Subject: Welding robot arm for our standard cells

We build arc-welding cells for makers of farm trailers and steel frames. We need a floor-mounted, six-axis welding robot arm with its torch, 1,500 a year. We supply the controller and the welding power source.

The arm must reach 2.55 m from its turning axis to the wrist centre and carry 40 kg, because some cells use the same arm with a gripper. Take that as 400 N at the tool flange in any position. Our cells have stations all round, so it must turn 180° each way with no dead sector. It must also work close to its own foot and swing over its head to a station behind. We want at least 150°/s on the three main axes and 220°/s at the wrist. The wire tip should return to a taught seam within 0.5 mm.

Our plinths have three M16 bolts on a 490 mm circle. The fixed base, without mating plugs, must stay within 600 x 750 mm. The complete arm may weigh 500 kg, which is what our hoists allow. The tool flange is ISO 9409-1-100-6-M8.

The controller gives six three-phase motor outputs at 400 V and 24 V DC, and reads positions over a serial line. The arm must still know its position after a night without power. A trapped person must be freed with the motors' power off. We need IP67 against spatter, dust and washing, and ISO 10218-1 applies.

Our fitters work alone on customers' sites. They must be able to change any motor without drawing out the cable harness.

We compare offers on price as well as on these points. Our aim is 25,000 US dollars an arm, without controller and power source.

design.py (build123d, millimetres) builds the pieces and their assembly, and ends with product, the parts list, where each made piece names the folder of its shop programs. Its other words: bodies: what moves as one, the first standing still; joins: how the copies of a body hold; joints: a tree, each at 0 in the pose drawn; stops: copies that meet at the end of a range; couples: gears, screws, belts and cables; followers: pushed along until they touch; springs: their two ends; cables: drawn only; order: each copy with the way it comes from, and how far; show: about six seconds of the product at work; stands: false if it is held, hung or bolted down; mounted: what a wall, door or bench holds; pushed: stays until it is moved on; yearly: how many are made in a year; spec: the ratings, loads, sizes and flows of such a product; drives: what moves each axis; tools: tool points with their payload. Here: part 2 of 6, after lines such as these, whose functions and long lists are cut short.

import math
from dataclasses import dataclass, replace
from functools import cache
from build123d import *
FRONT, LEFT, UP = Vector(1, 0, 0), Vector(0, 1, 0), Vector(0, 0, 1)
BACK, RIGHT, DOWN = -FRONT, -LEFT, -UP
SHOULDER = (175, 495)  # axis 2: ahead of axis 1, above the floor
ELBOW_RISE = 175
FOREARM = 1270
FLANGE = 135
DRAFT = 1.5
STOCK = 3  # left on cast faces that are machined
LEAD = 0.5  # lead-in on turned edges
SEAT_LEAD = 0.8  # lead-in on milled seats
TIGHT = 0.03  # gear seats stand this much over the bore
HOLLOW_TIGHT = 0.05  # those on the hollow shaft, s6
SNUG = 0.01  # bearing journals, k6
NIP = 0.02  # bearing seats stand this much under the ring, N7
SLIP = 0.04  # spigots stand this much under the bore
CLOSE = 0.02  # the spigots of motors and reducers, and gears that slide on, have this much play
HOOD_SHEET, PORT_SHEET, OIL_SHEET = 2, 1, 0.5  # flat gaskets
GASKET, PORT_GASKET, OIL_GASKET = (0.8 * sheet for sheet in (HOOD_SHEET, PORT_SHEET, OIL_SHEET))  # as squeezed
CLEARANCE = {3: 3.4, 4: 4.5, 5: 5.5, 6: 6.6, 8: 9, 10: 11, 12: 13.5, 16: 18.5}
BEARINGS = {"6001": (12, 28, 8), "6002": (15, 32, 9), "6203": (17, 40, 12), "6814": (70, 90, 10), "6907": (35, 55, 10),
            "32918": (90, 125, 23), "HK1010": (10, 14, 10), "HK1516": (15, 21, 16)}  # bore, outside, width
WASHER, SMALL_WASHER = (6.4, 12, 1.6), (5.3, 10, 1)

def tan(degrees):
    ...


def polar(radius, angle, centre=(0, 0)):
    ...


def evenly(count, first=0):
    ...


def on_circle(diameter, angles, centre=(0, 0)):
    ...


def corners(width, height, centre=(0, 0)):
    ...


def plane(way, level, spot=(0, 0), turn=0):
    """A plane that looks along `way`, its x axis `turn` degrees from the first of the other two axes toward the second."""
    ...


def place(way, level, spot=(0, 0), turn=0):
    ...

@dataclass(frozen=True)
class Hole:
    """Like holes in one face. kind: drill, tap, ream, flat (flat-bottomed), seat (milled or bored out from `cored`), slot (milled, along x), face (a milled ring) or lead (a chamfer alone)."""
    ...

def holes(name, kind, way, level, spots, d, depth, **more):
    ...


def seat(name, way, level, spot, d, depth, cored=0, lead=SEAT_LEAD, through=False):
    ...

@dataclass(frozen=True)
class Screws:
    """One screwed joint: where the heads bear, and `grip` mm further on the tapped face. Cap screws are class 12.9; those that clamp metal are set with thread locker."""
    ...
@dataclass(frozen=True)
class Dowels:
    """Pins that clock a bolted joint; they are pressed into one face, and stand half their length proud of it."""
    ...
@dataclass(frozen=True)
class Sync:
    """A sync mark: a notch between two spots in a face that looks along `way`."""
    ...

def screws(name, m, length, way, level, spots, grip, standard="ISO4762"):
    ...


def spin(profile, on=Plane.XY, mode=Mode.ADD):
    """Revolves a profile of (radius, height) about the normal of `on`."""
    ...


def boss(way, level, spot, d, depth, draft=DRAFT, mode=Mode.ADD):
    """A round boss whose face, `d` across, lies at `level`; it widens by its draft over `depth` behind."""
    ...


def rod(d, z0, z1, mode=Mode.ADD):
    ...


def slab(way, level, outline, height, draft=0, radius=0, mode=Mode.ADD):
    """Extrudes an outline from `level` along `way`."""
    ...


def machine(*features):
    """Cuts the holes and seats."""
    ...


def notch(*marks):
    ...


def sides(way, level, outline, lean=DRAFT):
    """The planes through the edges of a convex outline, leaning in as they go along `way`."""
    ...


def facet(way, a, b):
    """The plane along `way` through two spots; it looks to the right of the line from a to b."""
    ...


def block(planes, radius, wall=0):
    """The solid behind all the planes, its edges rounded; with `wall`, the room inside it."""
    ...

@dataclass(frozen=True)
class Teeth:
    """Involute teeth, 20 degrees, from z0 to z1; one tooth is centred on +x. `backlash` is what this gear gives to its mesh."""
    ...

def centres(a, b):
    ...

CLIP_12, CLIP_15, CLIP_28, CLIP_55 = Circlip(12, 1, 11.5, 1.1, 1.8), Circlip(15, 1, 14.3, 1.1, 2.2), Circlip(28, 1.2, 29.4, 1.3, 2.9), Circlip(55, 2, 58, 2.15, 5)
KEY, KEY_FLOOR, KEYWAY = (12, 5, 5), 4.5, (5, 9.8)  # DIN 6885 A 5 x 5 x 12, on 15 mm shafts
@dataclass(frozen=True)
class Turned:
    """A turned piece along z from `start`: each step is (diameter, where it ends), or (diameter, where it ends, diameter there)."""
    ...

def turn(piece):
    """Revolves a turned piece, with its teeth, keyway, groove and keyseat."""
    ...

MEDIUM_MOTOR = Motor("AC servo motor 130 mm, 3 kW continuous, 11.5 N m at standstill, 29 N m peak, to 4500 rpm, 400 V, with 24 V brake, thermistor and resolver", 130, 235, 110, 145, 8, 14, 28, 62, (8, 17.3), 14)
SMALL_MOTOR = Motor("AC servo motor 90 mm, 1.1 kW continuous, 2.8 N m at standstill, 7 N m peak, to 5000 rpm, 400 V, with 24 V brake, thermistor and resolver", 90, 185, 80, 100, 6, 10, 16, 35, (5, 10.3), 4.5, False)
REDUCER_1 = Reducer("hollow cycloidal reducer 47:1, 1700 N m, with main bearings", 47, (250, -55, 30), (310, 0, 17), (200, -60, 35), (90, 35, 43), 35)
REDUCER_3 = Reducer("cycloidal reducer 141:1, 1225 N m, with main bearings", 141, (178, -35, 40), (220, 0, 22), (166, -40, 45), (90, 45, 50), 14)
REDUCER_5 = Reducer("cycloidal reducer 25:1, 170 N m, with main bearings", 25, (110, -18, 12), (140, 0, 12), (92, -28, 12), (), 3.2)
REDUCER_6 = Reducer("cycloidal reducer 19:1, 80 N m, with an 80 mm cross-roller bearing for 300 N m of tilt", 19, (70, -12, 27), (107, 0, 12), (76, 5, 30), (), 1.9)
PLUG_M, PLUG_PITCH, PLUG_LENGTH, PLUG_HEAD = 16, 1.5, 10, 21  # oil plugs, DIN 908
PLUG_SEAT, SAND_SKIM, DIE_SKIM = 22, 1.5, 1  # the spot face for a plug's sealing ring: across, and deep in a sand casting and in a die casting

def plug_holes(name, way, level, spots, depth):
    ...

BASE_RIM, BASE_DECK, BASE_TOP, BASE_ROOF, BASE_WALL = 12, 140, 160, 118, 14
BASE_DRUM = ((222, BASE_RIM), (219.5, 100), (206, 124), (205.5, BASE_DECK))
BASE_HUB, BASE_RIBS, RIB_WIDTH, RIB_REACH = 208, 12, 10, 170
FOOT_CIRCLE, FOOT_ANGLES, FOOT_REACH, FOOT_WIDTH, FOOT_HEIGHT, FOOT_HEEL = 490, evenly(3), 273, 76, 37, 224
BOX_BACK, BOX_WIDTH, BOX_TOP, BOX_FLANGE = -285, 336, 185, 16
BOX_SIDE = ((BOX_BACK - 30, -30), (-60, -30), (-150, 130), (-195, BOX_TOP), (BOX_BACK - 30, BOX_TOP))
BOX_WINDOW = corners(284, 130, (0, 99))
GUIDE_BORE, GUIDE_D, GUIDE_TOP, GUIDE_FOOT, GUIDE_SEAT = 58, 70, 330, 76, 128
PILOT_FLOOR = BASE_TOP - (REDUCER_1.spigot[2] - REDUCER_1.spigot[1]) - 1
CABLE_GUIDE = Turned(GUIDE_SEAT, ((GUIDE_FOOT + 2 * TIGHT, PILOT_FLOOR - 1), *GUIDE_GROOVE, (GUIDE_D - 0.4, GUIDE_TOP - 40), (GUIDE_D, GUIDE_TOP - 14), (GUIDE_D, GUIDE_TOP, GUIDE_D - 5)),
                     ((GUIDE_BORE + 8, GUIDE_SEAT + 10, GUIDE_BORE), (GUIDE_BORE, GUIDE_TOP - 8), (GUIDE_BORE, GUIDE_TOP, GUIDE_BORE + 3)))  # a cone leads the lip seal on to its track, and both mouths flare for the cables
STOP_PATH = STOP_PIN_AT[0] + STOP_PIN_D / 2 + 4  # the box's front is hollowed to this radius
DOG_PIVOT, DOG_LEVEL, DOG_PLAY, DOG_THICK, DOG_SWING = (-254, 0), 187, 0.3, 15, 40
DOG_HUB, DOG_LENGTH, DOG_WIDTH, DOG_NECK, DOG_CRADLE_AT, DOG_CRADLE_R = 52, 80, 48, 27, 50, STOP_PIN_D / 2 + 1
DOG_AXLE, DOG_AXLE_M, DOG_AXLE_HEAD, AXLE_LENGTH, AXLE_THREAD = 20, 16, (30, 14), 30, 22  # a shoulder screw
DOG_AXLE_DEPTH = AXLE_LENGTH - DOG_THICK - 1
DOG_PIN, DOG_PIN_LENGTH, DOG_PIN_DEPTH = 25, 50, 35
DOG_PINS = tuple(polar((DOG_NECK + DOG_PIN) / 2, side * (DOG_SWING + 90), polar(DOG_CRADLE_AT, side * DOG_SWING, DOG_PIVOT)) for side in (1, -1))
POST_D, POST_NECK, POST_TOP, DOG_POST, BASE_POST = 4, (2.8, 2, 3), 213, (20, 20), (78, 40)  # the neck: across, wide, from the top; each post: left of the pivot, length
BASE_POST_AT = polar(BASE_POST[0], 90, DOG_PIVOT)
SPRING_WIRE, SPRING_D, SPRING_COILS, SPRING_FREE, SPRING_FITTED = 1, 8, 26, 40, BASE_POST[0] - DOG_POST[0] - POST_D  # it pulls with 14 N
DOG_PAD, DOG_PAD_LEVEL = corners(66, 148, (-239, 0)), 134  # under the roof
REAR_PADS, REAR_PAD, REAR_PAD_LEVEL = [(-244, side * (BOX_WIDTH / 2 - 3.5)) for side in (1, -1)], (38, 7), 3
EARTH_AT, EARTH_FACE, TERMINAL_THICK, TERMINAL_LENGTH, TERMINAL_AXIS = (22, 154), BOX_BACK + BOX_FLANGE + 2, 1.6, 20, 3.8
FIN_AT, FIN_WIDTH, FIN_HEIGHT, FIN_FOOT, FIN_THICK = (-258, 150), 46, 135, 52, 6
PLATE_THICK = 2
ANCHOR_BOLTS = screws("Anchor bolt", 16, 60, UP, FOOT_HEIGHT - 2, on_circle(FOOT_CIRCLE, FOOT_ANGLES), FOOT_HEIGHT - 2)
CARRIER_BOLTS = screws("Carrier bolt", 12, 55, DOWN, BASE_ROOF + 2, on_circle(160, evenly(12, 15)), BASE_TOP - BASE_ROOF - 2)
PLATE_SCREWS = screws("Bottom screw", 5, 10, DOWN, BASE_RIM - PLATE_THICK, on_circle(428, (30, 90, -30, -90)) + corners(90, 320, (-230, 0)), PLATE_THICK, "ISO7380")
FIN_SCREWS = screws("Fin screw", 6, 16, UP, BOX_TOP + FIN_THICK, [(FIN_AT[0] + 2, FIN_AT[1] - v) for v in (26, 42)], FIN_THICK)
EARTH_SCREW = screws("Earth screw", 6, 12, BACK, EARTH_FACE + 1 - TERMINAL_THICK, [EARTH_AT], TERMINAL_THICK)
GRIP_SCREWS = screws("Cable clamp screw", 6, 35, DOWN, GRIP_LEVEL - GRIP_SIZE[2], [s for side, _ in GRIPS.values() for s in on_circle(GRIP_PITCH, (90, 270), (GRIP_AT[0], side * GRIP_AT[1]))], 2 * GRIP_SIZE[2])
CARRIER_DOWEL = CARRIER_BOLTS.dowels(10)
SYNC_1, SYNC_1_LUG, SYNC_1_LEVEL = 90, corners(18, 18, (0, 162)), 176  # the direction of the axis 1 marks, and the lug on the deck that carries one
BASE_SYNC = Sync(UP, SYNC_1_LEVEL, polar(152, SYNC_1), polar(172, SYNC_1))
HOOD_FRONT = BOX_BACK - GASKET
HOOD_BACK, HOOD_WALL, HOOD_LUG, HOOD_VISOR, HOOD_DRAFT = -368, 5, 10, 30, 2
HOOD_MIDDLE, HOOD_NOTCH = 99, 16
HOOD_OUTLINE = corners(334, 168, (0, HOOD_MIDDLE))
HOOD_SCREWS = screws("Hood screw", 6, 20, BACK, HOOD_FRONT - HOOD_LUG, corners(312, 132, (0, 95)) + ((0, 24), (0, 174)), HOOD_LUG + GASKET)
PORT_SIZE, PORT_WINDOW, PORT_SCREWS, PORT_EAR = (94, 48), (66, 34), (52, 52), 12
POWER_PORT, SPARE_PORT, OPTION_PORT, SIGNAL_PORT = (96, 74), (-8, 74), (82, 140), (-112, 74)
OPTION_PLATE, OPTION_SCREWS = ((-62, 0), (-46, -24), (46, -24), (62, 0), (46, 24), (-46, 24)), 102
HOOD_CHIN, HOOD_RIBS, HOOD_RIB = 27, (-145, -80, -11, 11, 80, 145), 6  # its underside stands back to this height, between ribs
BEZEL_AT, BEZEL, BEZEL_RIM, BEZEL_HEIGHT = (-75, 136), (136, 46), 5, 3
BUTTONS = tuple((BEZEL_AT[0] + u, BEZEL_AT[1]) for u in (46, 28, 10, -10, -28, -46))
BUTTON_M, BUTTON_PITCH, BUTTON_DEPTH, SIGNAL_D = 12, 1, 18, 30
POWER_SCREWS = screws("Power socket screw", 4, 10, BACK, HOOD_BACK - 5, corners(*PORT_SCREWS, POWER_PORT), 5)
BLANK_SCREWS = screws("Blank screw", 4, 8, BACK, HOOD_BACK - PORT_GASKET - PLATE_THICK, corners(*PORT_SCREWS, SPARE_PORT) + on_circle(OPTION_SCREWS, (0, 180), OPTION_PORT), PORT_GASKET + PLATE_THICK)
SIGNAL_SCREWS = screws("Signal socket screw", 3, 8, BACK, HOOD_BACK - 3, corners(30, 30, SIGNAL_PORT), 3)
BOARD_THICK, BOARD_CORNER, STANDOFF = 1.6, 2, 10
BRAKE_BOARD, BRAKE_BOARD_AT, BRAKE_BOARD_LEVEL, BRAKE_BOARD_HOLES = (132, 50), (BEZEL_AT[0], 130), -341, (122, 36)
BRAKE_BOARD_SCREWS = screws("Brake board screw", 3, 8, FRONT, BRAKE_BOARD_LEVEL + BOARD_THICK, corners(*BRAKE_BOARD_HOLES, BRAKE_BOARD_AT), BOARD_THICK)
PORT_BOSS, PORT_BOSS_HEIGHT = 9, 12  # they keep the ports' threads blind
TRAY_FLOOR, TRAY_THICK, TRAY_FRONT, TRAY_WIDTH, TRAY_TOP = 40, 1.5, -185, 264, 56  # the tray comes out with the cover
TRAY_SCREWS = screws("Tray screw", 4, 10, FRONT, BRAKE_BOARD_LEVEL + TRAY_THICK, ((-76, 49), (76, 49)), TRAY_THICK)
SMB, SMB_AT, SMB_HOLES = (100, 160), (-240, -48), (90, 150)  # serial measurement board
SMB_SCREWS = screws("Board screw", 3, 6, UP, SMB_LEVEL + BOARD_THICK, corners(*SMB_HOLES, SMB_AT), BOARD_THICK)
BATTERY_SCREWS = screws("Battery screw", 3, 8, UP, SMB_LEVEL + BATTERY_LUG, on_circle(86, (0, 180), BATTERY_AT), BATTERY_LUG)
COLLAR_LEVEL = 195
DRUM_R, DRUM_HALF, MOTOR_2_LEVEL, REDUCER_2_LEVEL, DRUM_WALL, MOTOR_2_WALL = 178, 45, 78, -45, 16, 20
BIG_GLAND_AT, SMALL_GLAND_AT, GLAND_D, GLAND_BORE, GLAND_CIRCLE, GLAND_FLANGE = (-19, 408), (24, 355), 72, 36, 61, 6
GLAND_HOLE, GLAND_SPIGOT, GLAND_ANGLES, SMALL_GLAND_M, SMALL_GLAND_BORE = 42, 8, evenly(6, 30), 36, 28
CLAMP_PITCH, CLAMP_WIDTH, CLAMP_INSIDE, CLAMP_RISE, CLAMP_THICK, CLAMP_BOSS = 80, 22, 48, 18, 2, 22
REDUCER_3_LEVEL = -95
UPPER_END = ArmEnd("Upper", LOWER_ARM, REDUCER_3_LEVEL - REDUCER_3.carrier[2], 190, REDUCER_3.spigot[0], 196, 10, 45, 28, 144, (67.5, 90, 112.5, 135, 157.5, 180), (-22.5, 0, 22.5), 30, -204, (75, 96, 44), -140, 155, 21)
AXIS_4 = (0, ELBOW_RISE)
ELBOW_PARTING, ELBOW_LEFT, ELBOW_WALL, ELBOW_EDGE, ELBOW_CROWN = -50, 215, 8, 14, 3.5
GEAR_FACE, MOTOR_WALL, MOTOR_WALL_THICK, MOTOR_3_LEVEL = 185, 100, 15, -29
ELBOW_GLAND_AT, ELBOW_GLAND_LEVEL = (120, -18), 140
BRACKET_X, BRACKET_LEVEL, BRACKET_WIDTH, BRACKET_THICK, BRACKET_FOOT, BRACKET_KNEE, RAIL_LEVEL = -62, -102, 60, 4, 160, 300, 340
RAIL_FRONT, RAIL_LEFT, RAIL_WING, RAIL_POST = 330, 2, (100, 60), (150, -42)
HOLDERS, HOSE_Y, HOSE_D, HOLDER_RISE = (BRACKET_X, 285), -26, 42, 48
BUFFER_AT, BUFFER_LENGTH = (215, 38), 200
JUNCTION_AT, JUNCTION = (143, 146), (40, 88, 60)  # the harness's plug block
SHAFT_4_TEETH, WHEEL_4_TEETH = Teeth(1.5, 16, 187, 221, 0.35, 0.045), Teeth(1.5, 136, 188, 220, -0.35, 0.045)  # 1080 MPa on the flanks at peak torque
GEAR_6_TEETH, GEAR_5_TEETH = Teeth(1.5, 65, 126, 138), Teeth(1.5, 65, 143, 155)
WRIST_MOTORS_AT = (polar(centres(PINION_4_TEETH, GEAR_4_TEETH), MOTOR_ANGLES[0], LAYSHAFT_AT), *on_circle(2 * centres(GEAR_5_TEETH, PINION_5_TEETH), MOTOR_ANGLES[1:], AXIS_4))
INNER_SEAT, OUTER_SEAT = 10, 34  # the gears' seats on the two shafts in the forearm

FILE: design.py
GEAR_6 = Turned(GEAR_6_TEETH.z0, ((GEAR_6_TEETH.tip_d, GEAR_6_TEETH.z1), (16.5, GEAR_5_TEETH.z0 + 2)), ((INNER_SEAT, GEAR_5_TEETH.z0 + 2),), GEAR_6_TEETH)
GEAR_5 = Turned(GEAR_5_TEETH.z0, ((GEAR_5_TEETH.tip_d, GEAR_5_TEETH.z1), (48, 166)), ((OUTER_SEAT, 166),), GEAR_5_TEETH)
WHEEL_PILOT, WHEEL_WEB, WHEEL_FACE, WHEEL_RIM = 60, 10, 212, 178
WHEEL_4 = Turned(WHEEL_4_TEETH.z0, ((WHEEL_4_TEETH.tip_d, WHEEL_4_TEETH.z1),), ((WHEEL_RIM, WHEEL_FACE - WHEEL_WEB), (WHEEL_PILOT, WHEEL_FACE), (WHEEL_RIM, WHEEL_4_TEETH.z1)), WHEEL_4_TEETH)

# gear cover with the nose that carries the forearm
GEAR_COVER_FRONT, GEAR_COVER_BEVEL, NOSE_FRONT, NOSE_R0, NOSE_R1 = 252, 34, 335, 99, 85
TUBE_BEARINGS, NOSE_BORE, TUBE_SEAL = (230, 297), 112, (105, 130, 12)
GEAR_COVER_SCREWS = screws("Gear cover screw", 8, 35, FRONT, GEAR_FACE + 20, ((-104, 113), (-56, 55), (30, 55), (106, 58), (201, 166), (199, 278), (70, 305), (-53, 312), (-104, 244)), 20)
DOWEL_SPOTS = ((138, 92), (10, 309))
GEAR_COVER_DOWELS = Dowels(8, tuple(place(FRONT, GEAR_FACE, spot) for spot in DOWEL_SPOTS))
COVER_CENTRE_PIN, COVER_CLOCK_PIN = GEAR_COVER_DOWELS.paired()
NOSE_LUG = corners(18, 20, (0, ELBOW_RISE + NOSE_R1))
NOSE_SYNC = Sync(FRONT, NOSE_FRONT, polar(NOSE_R1 - 4, 90, AXIS_4), polar(NOSE_R1 + 13, 90, AXIS_4))

ELBOW_BOLTS = screws("Elbow bolt", 8, 40, RIGHT, REDUCER_3_LEVEL - REDUCER_3.flange[2], on_circle(200, evenly(16)), REDUCER_3.flange[2])
ELBOW_DOWEL = ELBOW_BOLTS.dowels(8, 4, out=2).flipped()  # pressed into the reducer's flange
MOTOR_3_SCREWS = MEDIUM_MOTOR.screws("Motor 3 screw", LEFT, MOTOR_3_LEVEL, (0, 0), 25)
WRIST_MOTOR_SCREWS = Screws("Wrist motor screw", SMALL_MOTOR.m, 20, tuple(p for at in WRIST_MOTORS_AT for p in SMALL_MOTOR.screws("", BACK, MOTOR_WALL, at, 20).places), SMALL_MOTOR.flange)
ELBOW_GLAND_SCREWS = screws("Elbow gland screw", 5, 14, FRONT, ELBOW_GLAND_LEVEL + GLAND_FLANGE, on_circle(GLAND_CIRCLE, GLAND_ANGLES, ELBOW_GLAND_AT), GLAND_FLANGE)
JUNCTION_SCREWS = screws("Plug block screw", 5, 50, BACK, MOTOR_WALL - STOCK - JUNCTION[0], corners(74, 40, JUNCTION_AT)[2:], JUNCTION[0])
BRACKET_SCREWS = screws("Bracket screw", 8, 16, RIGHT, BRACKET_LEVEL - BRACKET_THICK, ((BRACKET_X, 187), (BRACKET_X, 262)), BRACKET_THICK, "ISO7380")
RAIL_SCREW = screws("Rail screw", 8, 16, UP, RAIL_LEVEL + BRACKET_THICK, [RAIL_POST], BRACKET_THICK, "ISO7380")
HOLDER_SCREWS = screws("Holder screw", 4, 10, UP, RAIL_LEVEL + BRACKET_THICK + 6, [(x + u, HOSE_Y) for x in HOLDERS for u in (-22, 22)], 6)
BUFFER_SCREWS = screws("Buffer screw", 4, 10, UP, RAIL_LEVEL + BRACKET_THICK + 6, [(BUFFER_AT[0] + u, BUFFER_AT[1]) for u in (-40, 40)], 6)
GEAR_PLUGS = plug_holes("axis 4 oil plugs", FRONT, GEAR_COVER_FRONT - SAND_SKIM, ((104, 264), (112, 112)), ELBOW_WALL + 4 - SAND_SKIM)
# Axis 3 has a plug at the rear of its hub and one in front. With the forearm level it is filled to the front one; with the forearm raised it drains by the rear one.
HUB_PLUG_Y, HUB_PLUG_RISE, HUB_PLUG_FACES, HUB_PLUG_SEAT, HUB_PLUG_BOSS = -75, 19.5, ((BACK, -118), (FRONT, 130)), (PLUG_SEAT, 9), 32
OIL_RING, OIL_WAY_END = 93, 89  # a cored ring round the reducer's case joins them to the gearbox
HUB_PLUG_PLACES = tuple(place(way, level, (HUB_PLUG_Y, way.X * HUB_PLUG_RISE)) for way, level in HUB_PLUG_FACES)
ELBOW_PLUGS = Hole("axis 3 oil plugs", "tap", HUB_PLUG_PLACES, PLUG_M, PLUG_LENGTH + 3, fine=PLUG_PITCH)
OIL_WAYS = (Hole("axis 3 plug seats", "flat", tuple(p * Pos(0, 0, HUB_PLUG_SEAT[1]) for p in HUB_PLUG_PLACES), *HUB_PLUG_SEAT),
            *[Hole("axis 3 oil way", "drill", (p,), ELBOW_PLUGS.drill, abs(p.position.X) - OIL_WAY_END) for p in HUB_PLUG_PLACES])
WALL_RIBS, WALL_RIB = ((-108, 168), (-104, 108)), (56, 22, 4)  # bosses on the right wall, the upper one at a cover screw: x, z; length, width, height
SIDE_BOSSES, SIDE_BOSS_D, SIDE_BOSS_LEVEL = ((120, 272), (120, 192)), 26, 221
WALL_THREAD = holes("user thread", "tap", RIGHT, -112, [(64, 223)], 8, 12)

# ---------------------------------------------------------------- forearm (x along axis 4, from axis 3)
WRIST_JOINT = FOREARM - 218
TUBE_BACK, TUBE_SPIGOT, TUBE_WALL = WHEEL_FACE - 8, (100, 6), 5.5
TUBE_COLLAR = NOSE_FRONT + 2
TUBE_SKIN = ((83, TUBE_COLLAR), (82, 360), (70, 372), (60, 384), (58, 396), (50, 984), (57, 1014), (80, 1040), (80, WRIST_JOINT))
TUBE_JOURNAL = Turned(TUBE_BACK, ((WHEEL_PILOT + SNUG, WHEEL_FACE), (90, TUBE_BEARINGS[0] - 4), (87, TUBE_BEARINGS[0]), (90 + TIGHT, TUBE_BEARINGS[1] + 23), (TUBE_SEAL[0], TUBE_COLLAR)))
TUBE_NECK, TUBE_STRIP, STRIP_WIDTH = 44, (408, 992), 50
STRIP_ROOT = STRIP_WIDTH + 12  # its width at the parting
STRIP_WALL, STRIP_ROOM, STRIP_FILLET = 6, 42, 3  # the core follows the strips, so the wall stays even under their edges
STRIP_CORE = tuple(polar(STRIP_ROOM / 2, 90 * side + a, (x + side * STRIP_ROOT / 2, 0)) for x, side in zip(TUBE_STRIP, (1, -1)) for a in range(15, 180, 30))
TUBE_SYNC = Sync(UP, TUBE_SKIN[0][0], (TUBE_COLLAR - 2, 0), (TUBE_COLLAR + 14, 0))
WHEEL_SCREWS = screws("Wheel screw", 8, 25, BACK, WHEEL_FACE - WHEEL_WEB, on_circle(73, evenly(8)), WHEEL_WEB)
WRIST_BOLTS = screws("Wrist bolt", 8, 35, BACK, WRIST_JOINT - 18, on_circle(134, evenly(8, 22.5)), 18)
WHEEL_DOWEL, WRIST_DOWEL = WHEEL_SCREWS.dowels(6, out=3), WRIST_BOLTS.dowels(8, out=3).flipped()  # both pressed into the tube
NOTCH_D, NOTCH_FLAT = 18, 13  # the wrist bolts' seats are milled from the side
RING_AT, RING_WIDTH, RING_D, RING_RISE, RING_LUG, RING_SLIT = 750, 40, 128, 108, 10, 1
RING_SCREWS = screws("Ring screw", 5, 20, RIGHT, -RING_LUG, [(10, side * (RING_D / 2 + 6)) for side in (1, -1)], RING_LUG + RING_SLIT / 2)

# ---------------------------------------------------------------- wrist (origin at the wrist centre)
CROSS_TEETH, IDLER_TEETH, WHEEL_TEETH = (Teeth(1.5, count, 103, 113) for count in (32, 48, 64))
IDLER_AT = (-centres(WHEEL_TEETH, IDLER_TEETH), 0)
CROSS_AT = (IDLER_AT[0] - centres(IDLER_TEETH, CROSS_TEETH), 0)
APEX = FOREARM + CROSS_AT[0]
WRIST_BACK = WRIST_JOINT - FOREARM
CHEEK_IN, CHEEK_OUT, CHEEK_R, CHEEK_TAIL, CHEEK_BULGE = 64, 96, 88, 62, 22
WRIST_NECK = ((80, 0), (80, 28), (77, 46), (60, 62))
WRIST_SIDE = ((-200, -76), (-165, -76), (-135, -58), (-99, -36), (-98, 0), (-99, 36), (-135, 58), (-165, 76), (-200, 76))
BEVEL_ROOM = 74
LID_TOP, LID_WALL, LID_CLEAR, LID_DISCS = 120, 4, (72, 49), ((138, 123), (78, 125))
LID_PAD, LID_HOLLOW = corners(30, 84, (-102, 0)), (50, 119)
LID_OUTWARD = (-90, -30, 30, 90, -130, 130, 100, -100)
LID_SPOTS = on_circle(160, LID_OUTWARD[:4]) + on_circle(112, LID_OUTWARD[4:6], CROSS_AT) + ((-84, 66), (-84, -66))
TILT_HALF, TILT_R, TILT_FRONT, TILT_HEIGHT, TILT_RECESS, TILT_MOUTH = 60, 60, 50, 112, 4, 38
TILT_WALL = 9
REDUCER_5_LEVEL = CHEEK_OUT - REDUCER_5.flange[2]
# the tilting body's notch lines up with the cheek's for axis 5, and with the turning disc's for axis 6
CHEEK_SYNC, TILT_SYNC = Sync(FRONT, CHEEK_R, (2 - CHEEK_IN, 0), (-CHEEK_IN - 16, 0)), Sync(FRONT, TILT_FRONT, (4 - TILT_HALF, 0), (-TILT_HALF - 4, 0))


@dataclass(frozen=True)
class Mitre:
    """A bought mitre gear about z, its apex at the origin."""
    module: float
    count: int
    face: float
    front: float
    back: float
    hub: float
    bore: float


SMALL_MITRE, CROSS_MITRE, SHAFT_MITRE = Mitre(1.5, 22, 7, 12, 26, 20, INNER_SEAT), Mitre(2, 32, 12, 26, 46, 38, 12), Mitre(2, 32, 12, 26, 46, 48, OUTER_SEAT)
MITRE_BACKLASH = 0.03
# Behind each mitre gear lies a shim, picked to the gauged distance of its apex; the shaft's shoulder stands back from it
SHIM, SHIMS, SET_BACK = 1, {10: 16, 12: 18, 15: 21, 35: 45}, 0.4  # DIN 988: thickness as drawn, bore and outside
INNER_BEARING, OUTER_BEARING = TILT_HALF - TILT_RECESS, CHEEK_OUT - 9  # 6002 pairs
SPINDLE = ((SMALL_MITRE.bore + TIGHT, SMALL_MITRE.back + SET_BACK), (CROSS_MITRE.bore + TIGHT, CROSS_MITRE.back + SET_BACK), (15 + SNUG, CHEEK_OUT))
# The last wheels sit tight, over a key and under a circlip. A stud in the thread in the shaft's end draws each on, so that no bearing takes the force
WHEEL_HUB, WHEEL_KEY, WHEEL_SEAT, WHEEL_SEAT_END = 99, 106, CLIP_15.size + TIGHT, WHEEL_TEETH.z1 + 3
DRAW_THREAD = holes("draw thread", "tap", UP, WHEEL_SEAT_END, [(0, 0)], 6, 14)
SPINDLE_BORE = ((32 - NIP, INNER_BEARING + 9), (27, OUTER_BEARING), (32 - NIP, CHEEK_OUT))
CROSS_SHAFT = Turned(SMALL_MITRE.front, (*SPINDLE, (20, CROSS_TEETH.z0), (CROSS_TEETH.tip_d, CROSS_TEETH.z1)), teeth=CROSS_TEETH)
TILT_SHAFT = Turned(SMALL_MITRE.front, (*SPINDLE, (20, WHEEL_HUB), (WHEEL_SEAT, WHEEL_SEAT_END)), clip=(CLIP_15, WHEEL_TEETH.z1), key_at=WHEEL_KEY)
SLEEVE_D, SLEEVE_FLANGE, SLEEVE_RIM = 70, 92, 8
SLEEVE = Turned(INNER_BEARING, ((SLEEVE_D - SLIP, CHEEK_OUT - SLEEVE_RIM), (SLEEVE_FLANGE - 0.5, CHEEK_OUT)), SPINDLE_BORE)
TRUNNION_PILOT, TRUNNION_BEARING, TRUNNION_SEAL, TRUNNION_SEAL_AT = 61, 82, (65, 80, 8), 70  # a cone leads from the pilot to the seal's track, and the bearing's seat stands above both
TRUNNION_FLOAT = 1  # reducer 5 locates the tilting body, so the trunnion's bearing stands this far off the floor of its seat
TRUNNION_FLOOR = TRUNNION_BEARING - TRUNNION_FLOAT
TRUNNION = Turned(INNER_BEARING, ((TRUNNION_PILOT - CLOSE, TILT_HALF + 1), (TRUNNION_PILOT - CLOSE, TRUNNION_SEAL_AT - 3, TRUNNION_SEAL[0]), (TRUNNION_SEAL[0], TRUNNION_BEARING - 1),
                                  (BEARINGS["6814"][0] + SNUG, TRUNNION_BEARING + BEARINGS["6814"][2]), (75, CHEEK_OUT)), SPINDLE_BORE)
IDLER_BEARING, IDLER_PIN_DEPTH = IDLER_TEETH.z0 + 1, 16
IDLER_LIP = IDLER_BEARING + BEARINGS["6001"][2]  # each ring of an idler's bearing lies between a shoulder and a circlip
IDLER_PIN = Turned(CHEEK_OUT - IDLER_PIN_DEPTH, ((12 + TIGHT, CHEEK_OUT), (16, IDLER_BEARING), (12 + SNUG, IDLER_LIP + 2.5)), clip=(CLIP_12, IDLER_LIP))
IDLER = Turned(IDLER_TEETH.z0 - 2, ((34, IDLER_TEETH.z0), (IDLER_TEETH.tip_d, IDLER_TEETH.z1)), ((28 - NIP, IDLER_LIP), (23, IDLER_TEETH.z1)), IDLER_TEETH, clip=(CLIP_28, IDLER_BEARING - CLIP_28.groove_width))
WRIST_WHEEL = Turned(WHEEL_HUB, ((28, WHEEL_TEETH.z0), (WHEEL_TEETH.tip_d, WHEEL_TEETH.z1)), ((CLIP_15.size, WHEEL_TEETH.z1),), WHEEL_TEETH, KEYWAY)

# The drive shafts in the forearm: shaft 6 runs in shaft 5, and that in the tube. Each is located at the wrist, next to its mitre gear, and floats at the elbow.
# Inboard of each bearing a lip seal keeps the oil of elbow and wrist out of the tube. The shafts turn at half the motors' speed; a bush in shaft 5 steadies shaft 6,
# which then whirls at 2.5 times its top speed
OUTER_RACE, INNER_RACE, OUTER_SEAL, INNER_SEAL = BEARINGS["6907"], BEARINGS["6001"], (38, 52, 7), (15, 26, 7)
SHAFT_5_D, SHAFT_5_BORE, SHAFT_6_D, FLOAT, SEAL_TRACK = 40, 22, 18, 2, 15
STEADY, STEADY_DEPTH, STEADY_PLAY = (SHAFT_6_D, 24, 22), 270, 0.05  # bore, outside and length; from the front end of shaft 5
RACE_PLAY = 0.06  # of the bearings in shaft 5, before its gears are pressed on
SHAFT_5_FRONT = APEX - SHAFT_MITRE.front - 4
SHAFT_5_BEARINGS, SHAFT_6_BEARINGS = (TUBE_BACK + FLOAT, WRIST_JOINT - OUTER_RACE[2]), (GEAR_6.end, SHAFT_5_FRONT - 4 - INNER_RACE[2])  # where they begin


def shoulders(bearings, race):
    return bearings[0] + race[2], bearings[1]


def seal_floors(bearings, race, seal):
    rear, front = shoulders(bearings, race)
    return rear + FLOAT + 1 + seal[2], front - 1 - seal[2]


def journals(bearings, race, seal, middle):
    """The steps of a shaft from its rear bearing to its front one."""
    rear, front = shoulders(bearings, race)
    return (race[0] + SNUG, rear), (seal[0], rear + SEAL_TRACK), (middle, front - SEAL_TRACK), (seal[0], front)


OUTER_SEALS, INNER_SEALS = seal_floors(SHAFT_5_BEARINGS, OUTER_RACE, OUTER_SEAL), seal_floors(SHAFT_6_BEARINGS, INNER_RACE, INNER_SEAL)
SHAFT_5 = Turned(GEAR_5.start, ((OUTER_SEAT + HOLLOW_TIGHT, GEAR_5.end), *journals(SHAFT_5_BEARINGS, OUTER_RACE, OUTER_SEAL, SHAFT_5_D), (OUTER_RACE[0] + SNUG, APEX - SHAFT_MITRE.back - SET_BACK), (OUTER_SEAT + HOLLOW_TIGHT, SHAFT_5_FRONT)),
                 ((INNER_RACE[1] + RACE_PLAY, SHAFT_6_BEARINGS[0] + INNER_RACE[2] + FLOAT), (INNER_SEAL[1], INNER_SEALS[0]), (SHAFT_5_BORE, INNER_SEALS[1]), (INNER_SEAL[1], SHAFT_6_BEARINGS[1]), (INNER_RACE[1] + RACE_PLAY, SHAFT_5_FRONT)),
                 clip=(CLIP_28, SHAFT_6_BEARINGS[1] + INNER_RACE[2]))  # the gears' press takes half of the play out of its bearing seats
SHAFT_6 = Turned(GEAR_6.start, ((INNER_SEAT + TIGHT, GEAR_6.end), *journals(SHAFT_6_BEARINGS, INNER_RACE, INNER_SEAL, SHAFT_6_D - STEADY_PLAY), (INNER_RACE[0] + SNUG, APEX - SMALL_MITRE.back - SET_BACK), (INNER_SEAT + TIGHT, APEX - SMALL_MITRE.front)))
STEADY_HOLES = (holes("way to the steady", "drill", UP, SHAFT_5_FRONT, [(0, 0)], STEADY[1] + 0.5, STEADY_DEPTH - STEADY[2] - 2), holes("steady seat", "ream", UP, SHAFT_5_FRONT, [(0, 0)], STEADY[1], STEADY_DEPTH))


def spacer(bore, outside, start, end):
    return Turned(start, ((outside, end),), ((bore + 0.2, end),))


# The spacers lock the bearings' inner rings to the gears, so the mitres' thrust has a shoulder to bear on
SHORT_SPACER, LONG_SPACER = (spacer(15, 20, gear.back + SHIM, INNER_BEARING) for gear in (CROSS_MITRE, SMALL_MITRE))
MIDDLE_SPACER = spacer(15, 20, INNER_BEARING + BEARINGS["6002"][2], OUTER_BEARING)  # between the inner rings: the force that presses a mitre gear home passes no ball
REAR_SPACER, FRONT_SPACER = spacer(OUTER_RACE[0], 41, GEAR_5.end, SHAFT_5_BEARINGS[0]), spacer(OUTER_RACE[0], 41, WRIST_JOINT, APEX - SHAFT_MITRE.back - SHIM)
INNER_SPACER = spacer(INNER_RACE[0], 16.5, SHAFT_5.clip[1], APEX - SMALL_MITRE.back - SHIM)

# turning disc: ISO 9409-1-100-6-M8
DISC_BACK, DISC_PILOT, DISC_D, DISC_RECESS = TILT_FRONT + REDUCER_6.carrier[2], (20, 4), 125, (63, 7)

DISC = Turned(DISC_BACK - DISC_PILOT[1], ((DISC_PILOT[0] - CLOSE, DISC_BACK), (48, 101), (90, 120, DISC_D), (DISC_D, FLANGE)), ((0, FLANGE - DISC_RECESS[1]), (DISC_RECESS[0], FLANGE)))
DISC_SYNC = Sync(UP, FLANGE, (0, DISC_D / 2 - 3), (0, DISC_D / 2 + 3))
TOOL_CIRCLE, TOOL_PLATE, TOOL_REACH = 100, 15, 300
TOOL_PIN = Dowels(8, (place(UP, FLANGE, polar(TOOL_CIRCLE / 2, 0)),))
TORCH_PILOT_SEAT = 56  # a ring, pressed into the torch's plate, centres it in the disc's recess
TORCH_PILOT = Turned(FLANGE - DISC_RECESS[1] + 1, ((DISC_RECESS[0] - CLOSE, FLANGE), (TORCH_PILOT_SEAT + 2 * TIGHT, FLANGE + TOOL_PLATE - 1)), ((46, FLANGE + TOOL_PLATE - 1),))
TORCH_AT, TORCH_BODY, TORCH_NECK, TORCH_THREAD = 235, (130, 70, 92), ((300, 108), (346, 108), (386, 250), (402, 330), (402, 372)), (16, 14)  # ahead of axis 6, along it; the nozzle's thread

SLEEVE_SCREWS = screws("Sleeve screw", 5, 16, UP, CHEEK_OUT, on_circle(81, evenly(4, 45)), SLEEVE_RIM)
TRUNNION_SCREWS = screws("Trunnion screw", 5, 45, RIGHT, 6 - CHEEK_OUT, on_circle(51, evenly(4, 45)), CHEEK_OUT - 6 - INNER_BEARING)
REDUCER_5_SCREWS = screws("Reducer 5 screw", 5, 20, LEFT, CHEEK_OUT, on_circle(126, evenly(16, 11.25)), REDUCER_5.flange[2])
TILT_BOLTS = screws("Tilt bolt", 8, 45, LEFT, CHEEK_OUT - 9, on_circle(72, evenly(6)), CHEEK_OUT - 9 - INNER_BEARING)
REDUCER_6_SCREWS = screws("Reducer 6 screw", 5, 20, FRONT, TILT_FRONT + REDUCER_6.flange[2], on_circle(96, evenly(8, 22.5)), REDUCER_6.flange[2])
DISC_SCREWS = screws("Disc screw", 8, 50, UP, 120, on_circle(34, evenly(6)), 120 - DISC_BACK)
TOOL_SCREWS = screws("Tool screw", 8, 25, UP, FLANGE + TOOL_PLATE, on_circle(TOOL_CIRCLE, evenly(6, 30)), TOOL_PLATE)
TORCH_SCREWS = screws("Torch screw", 6, 25, UP, FLANGE + TOOL_PLATE, corners(80, 40, (TORCH_AT, 0)), TOOL_PLATE)
LID_SCREWS = screws("Lid screw", 5, 25, LEFT, CHEEK_OUT + 15, LID_SPOTS, 15)
LID_JOINT = replace(LID_SCREWS, places=LID_SCREWS.at(OIL_GASKET), grip=LID_SCREWS.grip + OIL_GASKET)  # with the gasket under the cover
LID_PLUG_LEVEL, LID_PLUG_CLEAR = LID_DISCS[0][1] - DIE_SKIM, 1  # the plug stands this far outside the tips of the wheel's teeth
LID_PLUG = plug_holes("wrist oil plug", LEFT, LID_PLUG_LEVEL, [polar((WHEEL_TEETH.tip_d + PLUG_M) / 2 + LID_PLUG_CLEAR, 230)], LID_PLUG_LEVEL - LID_TOP + LID_WALL)
LID_THREADS = holes("user threads", "tap", LEFT, LID_DISCS[1][1], [(LID_PAD[0][0] / 2 + LID_PAD[1][0] / 2, z) for z in (-28, -14, 14, 28)], 4, 4)
REDUCER_5_DOWEL, TILT_DOWEL, REDUCER_6_DOWEL = REDUCER_5_SCREWS.dowels(5, out=1).flipped(), TILT_BOLTS.dowels(6, out=4).flipped(), REDUCER_6_SCREWS.dowels(5, out=3).flipped()  # pressed into the reducers
DISC_DOWELS = DISC_SCREWS.dowels(5, 0, 2, out=4).flipped()  # pressed into the bare disc, so no bearing takes the force; they let it go on in one way only
DISC_DOWEL_HOLES = replace(DISC_DOWELS.slid(), kind="drill", d=5.1)  # in the carrier, wide enough for the pilot alone to centre
TORCH_DOWELS = Dowels(6, tuple(place(UP, FLANGE, spot) for spot in on_circle(100, (0, 180), (TORCH_AT, 0))))
TORCH_CENTRE_PIN, TORCH_CLOCK_PIN = TORCH_DOWELS.paired()


def both_cheeks(joint):
    """A joint of the left cheek and its twin on the right."""
    return replace(joint, places=tuple(turned * p for turned in (Location(), Rot(180, 0, 0)) for p in joint.places))


CHEEK_SLEEVE_SCREWS = both_cheeks(SLEEVE_SCREWS.within(place(LEFT, 0, CROSS_AT).inverse()))

# where the reducers and the turning disc sit in their links
REDUCER_1_AT, REDUCER_2_AT, REDUCER_3_AT = place(DOWN, COLLAR_LEVEL), place(RIGHT, REDUCER_2_LEVEL, SHOULDER), place(RIGHT, REDUCER_3_LEVEL)
REDUCER_5_AT, REDUCER_6_AT, DISC_AT = place(LEFT, REDUCER_5_LEVEL), place(FRONT, TILT_FRONT), place(FRONT, 0, turn=90)
OUTPUT_2_AT, OUTPUT_3_AT = place(RIGHT, REDUCER_2_LEVEL), place(RIGHT, REDUCER_3_LEVEL, UPPER_END.centre)


# ================================================================ base
def radial(angle):
    return Rot(0, 0, angle)


@cache
def base_skin():
    with BuildPart() as foot:
        pad = corners(FOOT_REACH - FOOT_HEEL, FOOT_WIDTH, ((FOOT_REACH + FOOT_HEEL) / 2, 0))
        slab(UP, BASE_RIM, corners(FOOT_REACH - 200, FOOT_WIDTH, (FOOT_REACH / 2 + 100, 0)), FOOT_HEIGHT - BASE_RIM, DRAFT, 6)
        slab(DOWN, BASE_RIM, pad, BASE_RIM, DRAFT, 6)
        for side in (1, -1):
            gusset = corners(FOOT_REACH - 196, RIB_WIDTH + 4, (FOOT_REACH / 2 + 94, side * (FOOT_WIDTH / 2 - 9)))
            add(block([*sides(UP, BASE_RIM + 8, gusset), plane(DOWN, BASE_RIM + 8), plane(UP, BASE_DECK - 4), facet(LEFT, (FOOT_REACH - 8, FOOT_HEIGHT), (204, BASE_DECK))], 3))
    with BuildPart() as rib:
        add(block([*sides(UP, BASE_DECK - 8, corners(RIB_REACH - 60, RIB_WIDTH, (RIB_REACH / 2 + 50, 0)), 3), plane(DOWN, BASE_DECK - 8), plane(UP, BASE_TOP - 3),
                   facet(LEFT, (RIB_REACH, BASE_DECK), (BASE_HUB / 2, BASE_TOP - 2))], 2.5))
    with BuildPart() as box:
        add(block([*sides(LEFT, 0, BOX_SIDE, 0), *sides(UP, BASE_RIM, corners(1000, BOX_WIDTH))], 10).split(plane(BACK, BOX_BACK), Keep.BOTTOM).split(plane(DOWN, BASE_RIM), Keep.BOTTOM))
        boss(DOWN, BASE_DECK, (0, 0), 2 * STOP_PATH, BOX_TOP - BASE_DECK + 1, mode=Mode.SUBTRACT)
    with BuildPart() as skin:
        spin([(0, BASE_RIM), *BASE_DRUM, (0, BASE_DECK)])
        fillet(skin.edges().filter_by(GeomType.CIRCLE).filter_by_position(Axis.Z, BASE_RIM + 1, BASE_DECK + 1), 8)
        add(box.part)
        boss(UP, BASE_TOP, (0, 0), BASE_HUB, BASE_TOP - BASE_ROOF, 8)
        with Locations(*map(radial, evenly(BASE_RIBS))):
            add(rib.part)
        with Locations(*map(radial, FOOT_ANGLES)):
            add(foot.part)
        for spot, d in ((DOG_PIVOT, DOG_HUB - 6), *[(pin, DOG_PIN + 8) for pin in DOG_PINS]):
            boss(UP, DOG_LEVEL, spot, d, 6, 10)
        slab(UP, BASE_DECK - 1, SYNC_1_LUG, SYNC_1_LEVEL - BASE_DECK + 1, DRAFT, 3)
        for spot in REAR_PADS:
            slab(DOWN, BASE_RIM, corners(*REAR_PAD, spot), BASE_RIM - REAR_PAD_LEVEL, DRAFT, 2)
    return skin.part


@cache
def base_room():
    inner = BASE_DRUM[0][0] - BASE_WALL
    with BuildPart() as room:
        spin([(0, BASE_RIM - 1), (inner, BASE_RIM - 1), (inner - 2.5, 96), (inner - 16, BASE_ROOF), (0, BASE_ROOF)])
        fillet(room.edges().filter_by(GeomType.CIRCLE).filter_by_position(Axis.Z, BASE_RIM, BASE_ROOF + 1), 8)
        box = block([*sides(LEFT, 0, BOX_SIDE, 0), *sides(UP, BASE_RIM, corners(1000, BOX_WIDTH)), plane(BACK, BOX_BACK + BOX_FLANGE - BASE_WALL)], BASE_WALL + 8, BASE_WALL)
        add(box.split(plane(DOWN, BASE_RIM - 1), Keep.BOTTOM))
        slab(UP, DOG_PAD_LEVEL, DOG_PAD, BOX_TOP - DOG_PAD_LEVEL, radius=8, mode=Mode.SUBTRACT)
        boss(DOWN, BASE_DECK - BASE_WALL, (0, 0), 2 * (STOP_PATH + BASE_WALL), BOX_TOP - BASE_DECK + BASE_WALL, mode=Mode.SUBTRACT)
        for spot in (*spots_of(FIN_SCREWS), BASE_POST_AT):
            boss(DOWN, BOX_TOP - BASE_WALL - 5, spot, 12, 8, 10, Mode.SUBTRACT)
        slab(BACK, EARTH_FACE, BOX_WINDOW, BOX_FLANGE + STOCK + 4, radius=14)
        rod(GUIDE_D, BASE_ROOF - 1, BASE_TOP + STOCK + 1)
    return room.part


BASE_HOLES = (
    seat("reducer pilot", UP, BASE_TOP, (0, 0), REDUCER_1.spigot[0], BASE_TOP - PILOT_FLOOR, GUIDE_D),
    seat("cable guide seat", UP, PILOT_FLOOR, (0, 0), GUIDE_FOOT, PILOT_FLOOR - GUIDE_SEAT, GUIDE_D), CARRIER_DOWEL.slotted(), GRIP_SCREWS.tapped(),
    ANCHOR_BOLTS.sunk(2), ANCHOR_BOLTS.clear(),
    holes("guide sleeve seats", "seat", DOWN, 0, on_circle(FOOT_CIRCLE, FOOT_ANGLES[1:]), 35, 10, lead=SEAT_LEAD),
    CARRIER_BOLTS.sunk(2), CARRIER_BOLTS.clear(), PLATE_SCREWS.tapped(), HOOD_SCREWS.tapped(), FIN_SCREWS.tapped(),
    seat("stop dog axle seat", UP, DOG_LEVEL, DOG_PIVOT, DOG_AXLE, DOG_AXLE_DEPTH, lead=LEAD), holes("stop dog thread", "tap", UP, DOG_LEVEL - DOG_AXLE_DEPTH, [DOG_PIVOT], DOG_AXLE_M, AXLE_THREAD + 3),
    holes("limit pin holes", "ream", UP, DOG_LEVEL, DOG_PINS, DOG_PIN, DOG_PIN_DEPTH + 1), holes("spring post hole", "drill", UP, BOX_TOP, [BASE_POST_AT], POST_D, BOX_TOP - POST_TOP + BASE_POST[1] + 0.5),
    holes("earth face", "flat", BACK, EARTH_FACE, [EARTH_AT], 15, 1), EARTH_SCREW.tapped(),
)


@cache
def make_base():
    with BuildPart() as base:
        add(base_skin())
        add(base_room(), mode=Mode.SUBTRACT)
        machine(*BASE_HOLES)
        notch(BASE_SYNC)
    return base.part


@cache
def bottom_plate_outline():
    with BuildSketch() as outline:
        Circle(BASE_DRUM[0][0] - 1)
        with Locations(((BOX_BACK + 2) / 2, 0)):
            RectangleRounded(-BOX_BACK - 2, BOX_WIDTH - 2, 8)
        with Locations(*REAR_PADS):
            RectangleRounded(REAR_PAD[0] + 3, REAR_PAD[1] + 2, 2, mode=Mode.SUBTRACT)
        with Locations(*spots_of(PLATE_SCREWS)):
            Circle(CLEARANCE[PLATE_SCREWS.m] / 2, mode=Mode.SUBTRACT)
    return outline.sketch


def spots_of(joint):
    return [(p.position.X, p.position.Y) for p in joint.places]


@cache
def make_bottom_plate():
    with BuildPart() as plate:
        extrude(Pos(0, 0, BASE_RIM - PLATE_THICK) * bottom_plate_outline(), PLATE_THICK)
    return plate.part


def hood_body(wall, front):
    """The connector cover's outside, or with a wall the room in it."""
    with BuildPart() as body:
        add(block([*sides(BACK, HOOD_FRONT, HOOD_OUTLINE, HOOD_DRAFT), plane(BACK, HOOD_BACK), plane(FRONT, HOOD_FRONT + 30)], 9, wall))
        split(bisect_by=plane(FRONT, front), keep=Keep.BOTTOM)
        for p in HOOD_SCREWS.places:
            y, z, r = p.position.Y, p.position.Z, HOOD_NOTCH / 2 + wall
            out = math.copysign(20, y) if abs(y) > 1 else 0, math.copysign(20, z - HOOD_MIDDLE)
            recess = corners(2 * (r + abs(out[0])), 2 * (r + abs(out[1])), (y + out[0], z + out[1]))
            slab(BACK, front + 1 if wall else HOOD_FRONT - HOOD_LUG, recess, 110, -HOOD_DRAFT, r - 1, Mode.SUBTRACT)
        if wall:
            slab(BACK, front + 1, corners(HOOD_RIBS[-1] - HOOD_RIBS[0], 2 * (HOOD_CHIN + wall)), 110, -HOOD_DRAFT, mode=Mode.SUBTRACT)
            for spot in corners(*BRAKE_BOARD_HOLES, BRAKE_BOARD_AT):
                boss(FRONT, BRAKE_BOARD_LEVEL, spot, 8, 30, HOOD_DRAFT, Mode.SUBTRACT)
            for p in TRAY_SCREWS.places:
                boss(FRONT, BRAKE_BOARD_LEVEL, (p.position.Y, p.position.Z), 10, 30, HOOD_DRAFT, Mode.SUBTRACT)
            for p in (*POWER_SCREWS.places, *BLANK_SCREWS.places, *SIGNAL_SCREWS.places):
                boss(FRONT, HOOD_BACK + PORT_BOSS_HEIGHT, (p.position.Y, p.position.Z), PORT_BOSS, PORT_BOSS_HEIGHT, HOOD_DRAFT, Mode.SUBTRACT)
        else:
            for left, right in zip(HOOD_RIBS, HOOD_RIBS[1:]):
                if left + right:
                    slab(BACK, HOOD_FRONT - HOOD_LUG, corners(right - left - HOOD_RIB - 4, 2 * HOOD_CHIN, ((left + right) / 2, 0)), 110, -DRAFT, 3, Mode.SUBTRACT)
            top = HOOD_OUTLINE[2][1] + (HOOD_BACK - HOOD_FRONT) * tan(HOOD_DRAFT)
            for side in (1, -1):
                slab(BACK, HOOD_BACK + 6, corners(128, 7, (side * 78, top - 4)), HOOD_VISOR + 6, HOOD_DRAFT)
            for inset, lean, mode in ((0, 10, Mode.ADD), (2 * BEZEL_RIM, -10, Mode.SUBTRACT)):
                with BuildSketch(plane(BACK, HOOD_BACK, BEZEL_AT)) as oval:
                    SlotOverall(BEZEL[0] - inset, BEZEL[1] - inset)
                extrude(oval.sketch, BEZEL_HEIGHT, taper=lean, mode=mode)
    return body.part


HOOD_HOLES = (
    HOOD_SCREWS.clear(HOOD_LUG), POWER_SCREWS.tapped(), BLANK_SCREWS.tapped(), SIGNAL_SCREWS.tapped(), BRAKE_BOARD_SCREWS.tapped(), TRAY_SCREWS.tapped(),
    holes("button threads", "tap", BACK, HOOD_BACK, BUTTONS, BUTTON_M, HOOD_WALL, through=True, fine=BUTTON_PITCH),
    holes("signal socket hole", "flat", BACK, HOOD_BACK, [SIGNAL_PORT], SIGNAL_D, HOOD_WALL, through=True),
)
WINDOW_RADIUS = 6


def hood_room(front):
    with BuildPart() as room:
        add(hood_body(HOOD_WALL, front))
        for port in (POWER_PORT, SPARE_PORT, OPTION_PORT):
            slab(FRONT, HOOD_BACK, corners(*PORT_WINDOW, port), HOOD_WALL + 1, -HOOD_DRAFT, WINDOW_RADIUS)
    return room.part


@cache
def make_connector_cover():
    with BuildPart() as hood:
        add(hood_body(0, HOOD_FRONT))
        add(hood_room(HOOD_FRONT + 1), mode=Mode.SUBTRACT)
        machine(*HOOD_HOLES)
    return hood.part


def flat_gasket(sheet, outside, window, spots, d):
    """`outside` and `window` are an outline and its corner radius."""
    with BuildPart() as gasket:
        slab(UP, 0, outside[0], sheet, radius=outside[1])
        slab(UP, 0, window[0], sheet, radius=window[1], mode=Mode.SUBTRACT)
        machine(holes("screw holes", "drill", UP, sheet, spots, d, sheet, through=True))
    return gasket.part


STOP_HOLE = WASHER[1] + 0.4  # a washer in each hole of the hood's gasket limits its squeeze


@cache
def make_hood_gasket():
    return flat_gasket(HOOD_SHEET, (HOOD_OUTLINE, 9), (BOX_WINDOW, 14), [(p.position.Y, p.position.Z) for p in HOOD_SCREWS.places], STOP_HOLE)


@cache
def port_outline():
    """A plate over one of the cover's ports, with an ear for each screw."""
    with BuildSketch() as outline:
        RectangleRounded(*PORT_SIZE, 8)
        with Locations(*corners(*PORT_SCREWS)):
            Circle(PORT_EAR / 2)
            Circle(CLEARANCE[BLANK_SCREWS.m] / 2, mode=Mode.SUBTRACT)
    return outline.sketch


@cache
def option_outline():
    """The plate over the upper port, with a screw in each pointed end."""
    with BuildSketch() as outline:
        Polygon(*OPTION_PLATE, align=None)
        fillet(outline.vertices(), 6)
        with Locations(*on_circle(OPTION_SCREWS, (0, 180))):
            Circle(CLEARANCE[BLANK_SCREWS.m] / 2, mode=Mode.SUBTRACT)
    return outline.sketch


def window_gasket(outline):
    with BuildPart() as gasket:
        extrude(outline, PORT_SHEET)
        slab(UP, 0, corners(*PORT_WINDOW), PORT_SHEET, radius=WINDOW_RADIUS, mode=Mode.SUBTRACT)
    return gasket.part


def window_plate(outline):
    with BuildPart() as plate:
        extrude(outline, PLATE_THICK)
    return plate.part


@cache
def make_port_gasket():
    return window_gasket(port_outline())


@cache
def make_option_gasket():
    return window_gasket(option_outline())


@cache
def make_blanking_plate():
    return window_plate(port_outline())


@cache
def make_option_plate():
    return window_plate(option_outline())


def strip(line, thick, radius, width, on=Plane.XZ):
    """A bent strip: `line` runs along the middle of its thickness, `radius` is inside the bends."""
    with BuildLine(on) as middle:
        FilletPolyline(*line, radius=radius + thick / 2)
    start = Plane(middle.line @ 0, x_dir=on.z_dir, z_dir=middle.line % 0)
    sweep(Face.make_rect(width, thick, start), Wire(middle.line.edges()))


FIN_LINE = ((-FIN_FOOT, FIN_THICK / 2), (0, FIN_THICK / 2), (0, FIN_HEIGHT))
FIN_PLACE = place(UP, BOX_TOP, FIN_AT, 90)
FIN_HOLES = (FIN_SCREWS.within(FIN_PLACE).clear(), holes("tie holes", "drill", FRONT, FIN_THICK / 2, ((0, 70), (0, 110)), 9, FIN_THICK, through=True))


@cache
def make_cable_fin():
    with BuildPart() as fin:
        strip(FIN_LINE, FIN_THICK, FIN_THICK, FIN_WIDTH)
        machine(*FIN_HOLES)
    return fin.part


STANDOFF_HOLE = 4.2
TRAY_POSTS = spots_of(SMB_SCREWS) + spots_of(BATTERY_SCREWS)
TRAY_LINE = ((BRAKE_BOARD_LEVEL + TRAY_THICK / 2, TRAY_TOP), (BRAKE_BOARD_LEVEL + TRAY_THICK / 2, TRAY_FLOOR + TRAY_THICK / 2), (TRAY_FRONT, TRAY_FLOOR + TRAY_THICK / 2))
TRAY_HOLES = (TRAY_SCREWS.clear(), holes("standoff holes", "drill", UP, TRAY_FLOOR + TRAY_THICK, TRAY_POSTS, STANDOFF_HOLE, TRAY_THICK, through=True))


@cache
def make_board_tray():
    with BuildPart() as tray:
        strip(TRAY_LINE, TRAY_THICK, TRAY_THICK, TRAY_WIDTH)
        machine(*TRAY_HOLES)
    return tray.part


CLAMP_LINE = tuple((side * u, v + CLAMP_THICK / 2) for side, way in ((-1, 1), (1, -1))
                   for u, v in ((CLAMP_PITCH / 2 + 9, 0), ((CLAMP_INSIDE + CLAMP_THICK) / 2, 0), ((CLAMP_INSIDE + CLAMP_THICK) / 2, CLAMP_RISE))[::way])
CLAMP_HOLES = holes("screw holes", "drill", UP, CLAMP_THICK, on_circle(CLAMP_PITCH, (0, 180)), CLEARANCE[6], CLAMP_THICK, through=True)


@cache
def make_harness_clamp():
    with BuildPart() as clamp:
        strip(CLAMP_LINE, CLAMP_THICK, CLAMP_THICK, CLAMP_WIDTH)
        machine(CLAMP_HOLES)
    return clamp.part


DOG_HOLES = (holes("pivot hole", "drill", UP, DOG_THICK, [(0, 0)], DOG_AXLE + 0.25, DOG_THICK, through=True), holes("post hole", "drill", UP, DOG_THICK, [(0, DOG_POST[0])], POST_D, DOG_THICK, through=True))


@cache
def dog_outline():
    with BuildSketch() as outline:
        Circle(DOG_HUB / 2)
        Rectangle(DOG_LENGTH, DOG_WIDTH, align=(Align.MIN, Align.CENTER))
        with Locations(*on_circle(DOG_NECK + 2 * DOG_CRADLE_R, (90, 270), (DOG_CRADLE_AT, 0))):
            Circle(DOG_CRADLE_R, mode=Mode.SUBTRACT)
        fillet(outline.vertices().filter_by(lambda corner: corner.X > 0 and abs(corner.Y) > DOG_NECK / 2 + 1), 4)
    return outline.sketch


@cache
def make_stop_dog():
    with BuildPart() as dog:
        extrude(dog_outline(), DOG_THICK)
        machine(*DOG_HOLES)
    return dog.part


@cache
def make_dog_spring():
    return make_ring(SPRING_D - 2 * SPRING_WIRE, SPRING_D, 0, SPRING_FITTED)


def circuit_board(size, joint):
    with BuildPart() as board:
        with BuildSketch():
            RectangleRounded(*size, BOARD_CORNER)
            with Locations(*corners(*joint)):
                Circle(1.6, mode=Mode.SUBTRACT)
        extrude(amount=BOARD_THICK)
    return board.part


@cache
def make_measurement_board():
    return circuit_board(SMB, SMB_HOLES)


@cache
def make_brake_board():
    return circuit_board(BRAKE_BOARD, BRAKE_BOARD_HOLES)


def turned(piece, *features):
    with BuildPart() as part:
        turn(piece)
        machine(*features)
    return part.part


@cache
def make_cable_guide():
    return turned(CABLE_GUIDE)


# ================================================================ turning frame
def web(outline, left, right, radius, lean=DRAFT):
    """A block that is drawn both ways from the parting plane y = 0."""
    return block([*sides(LEFT, 0, outline, lean), *sides(RIGHT, 0, outline, lean), plane(LEFT, left), plane(RIGHT, right)], radius)
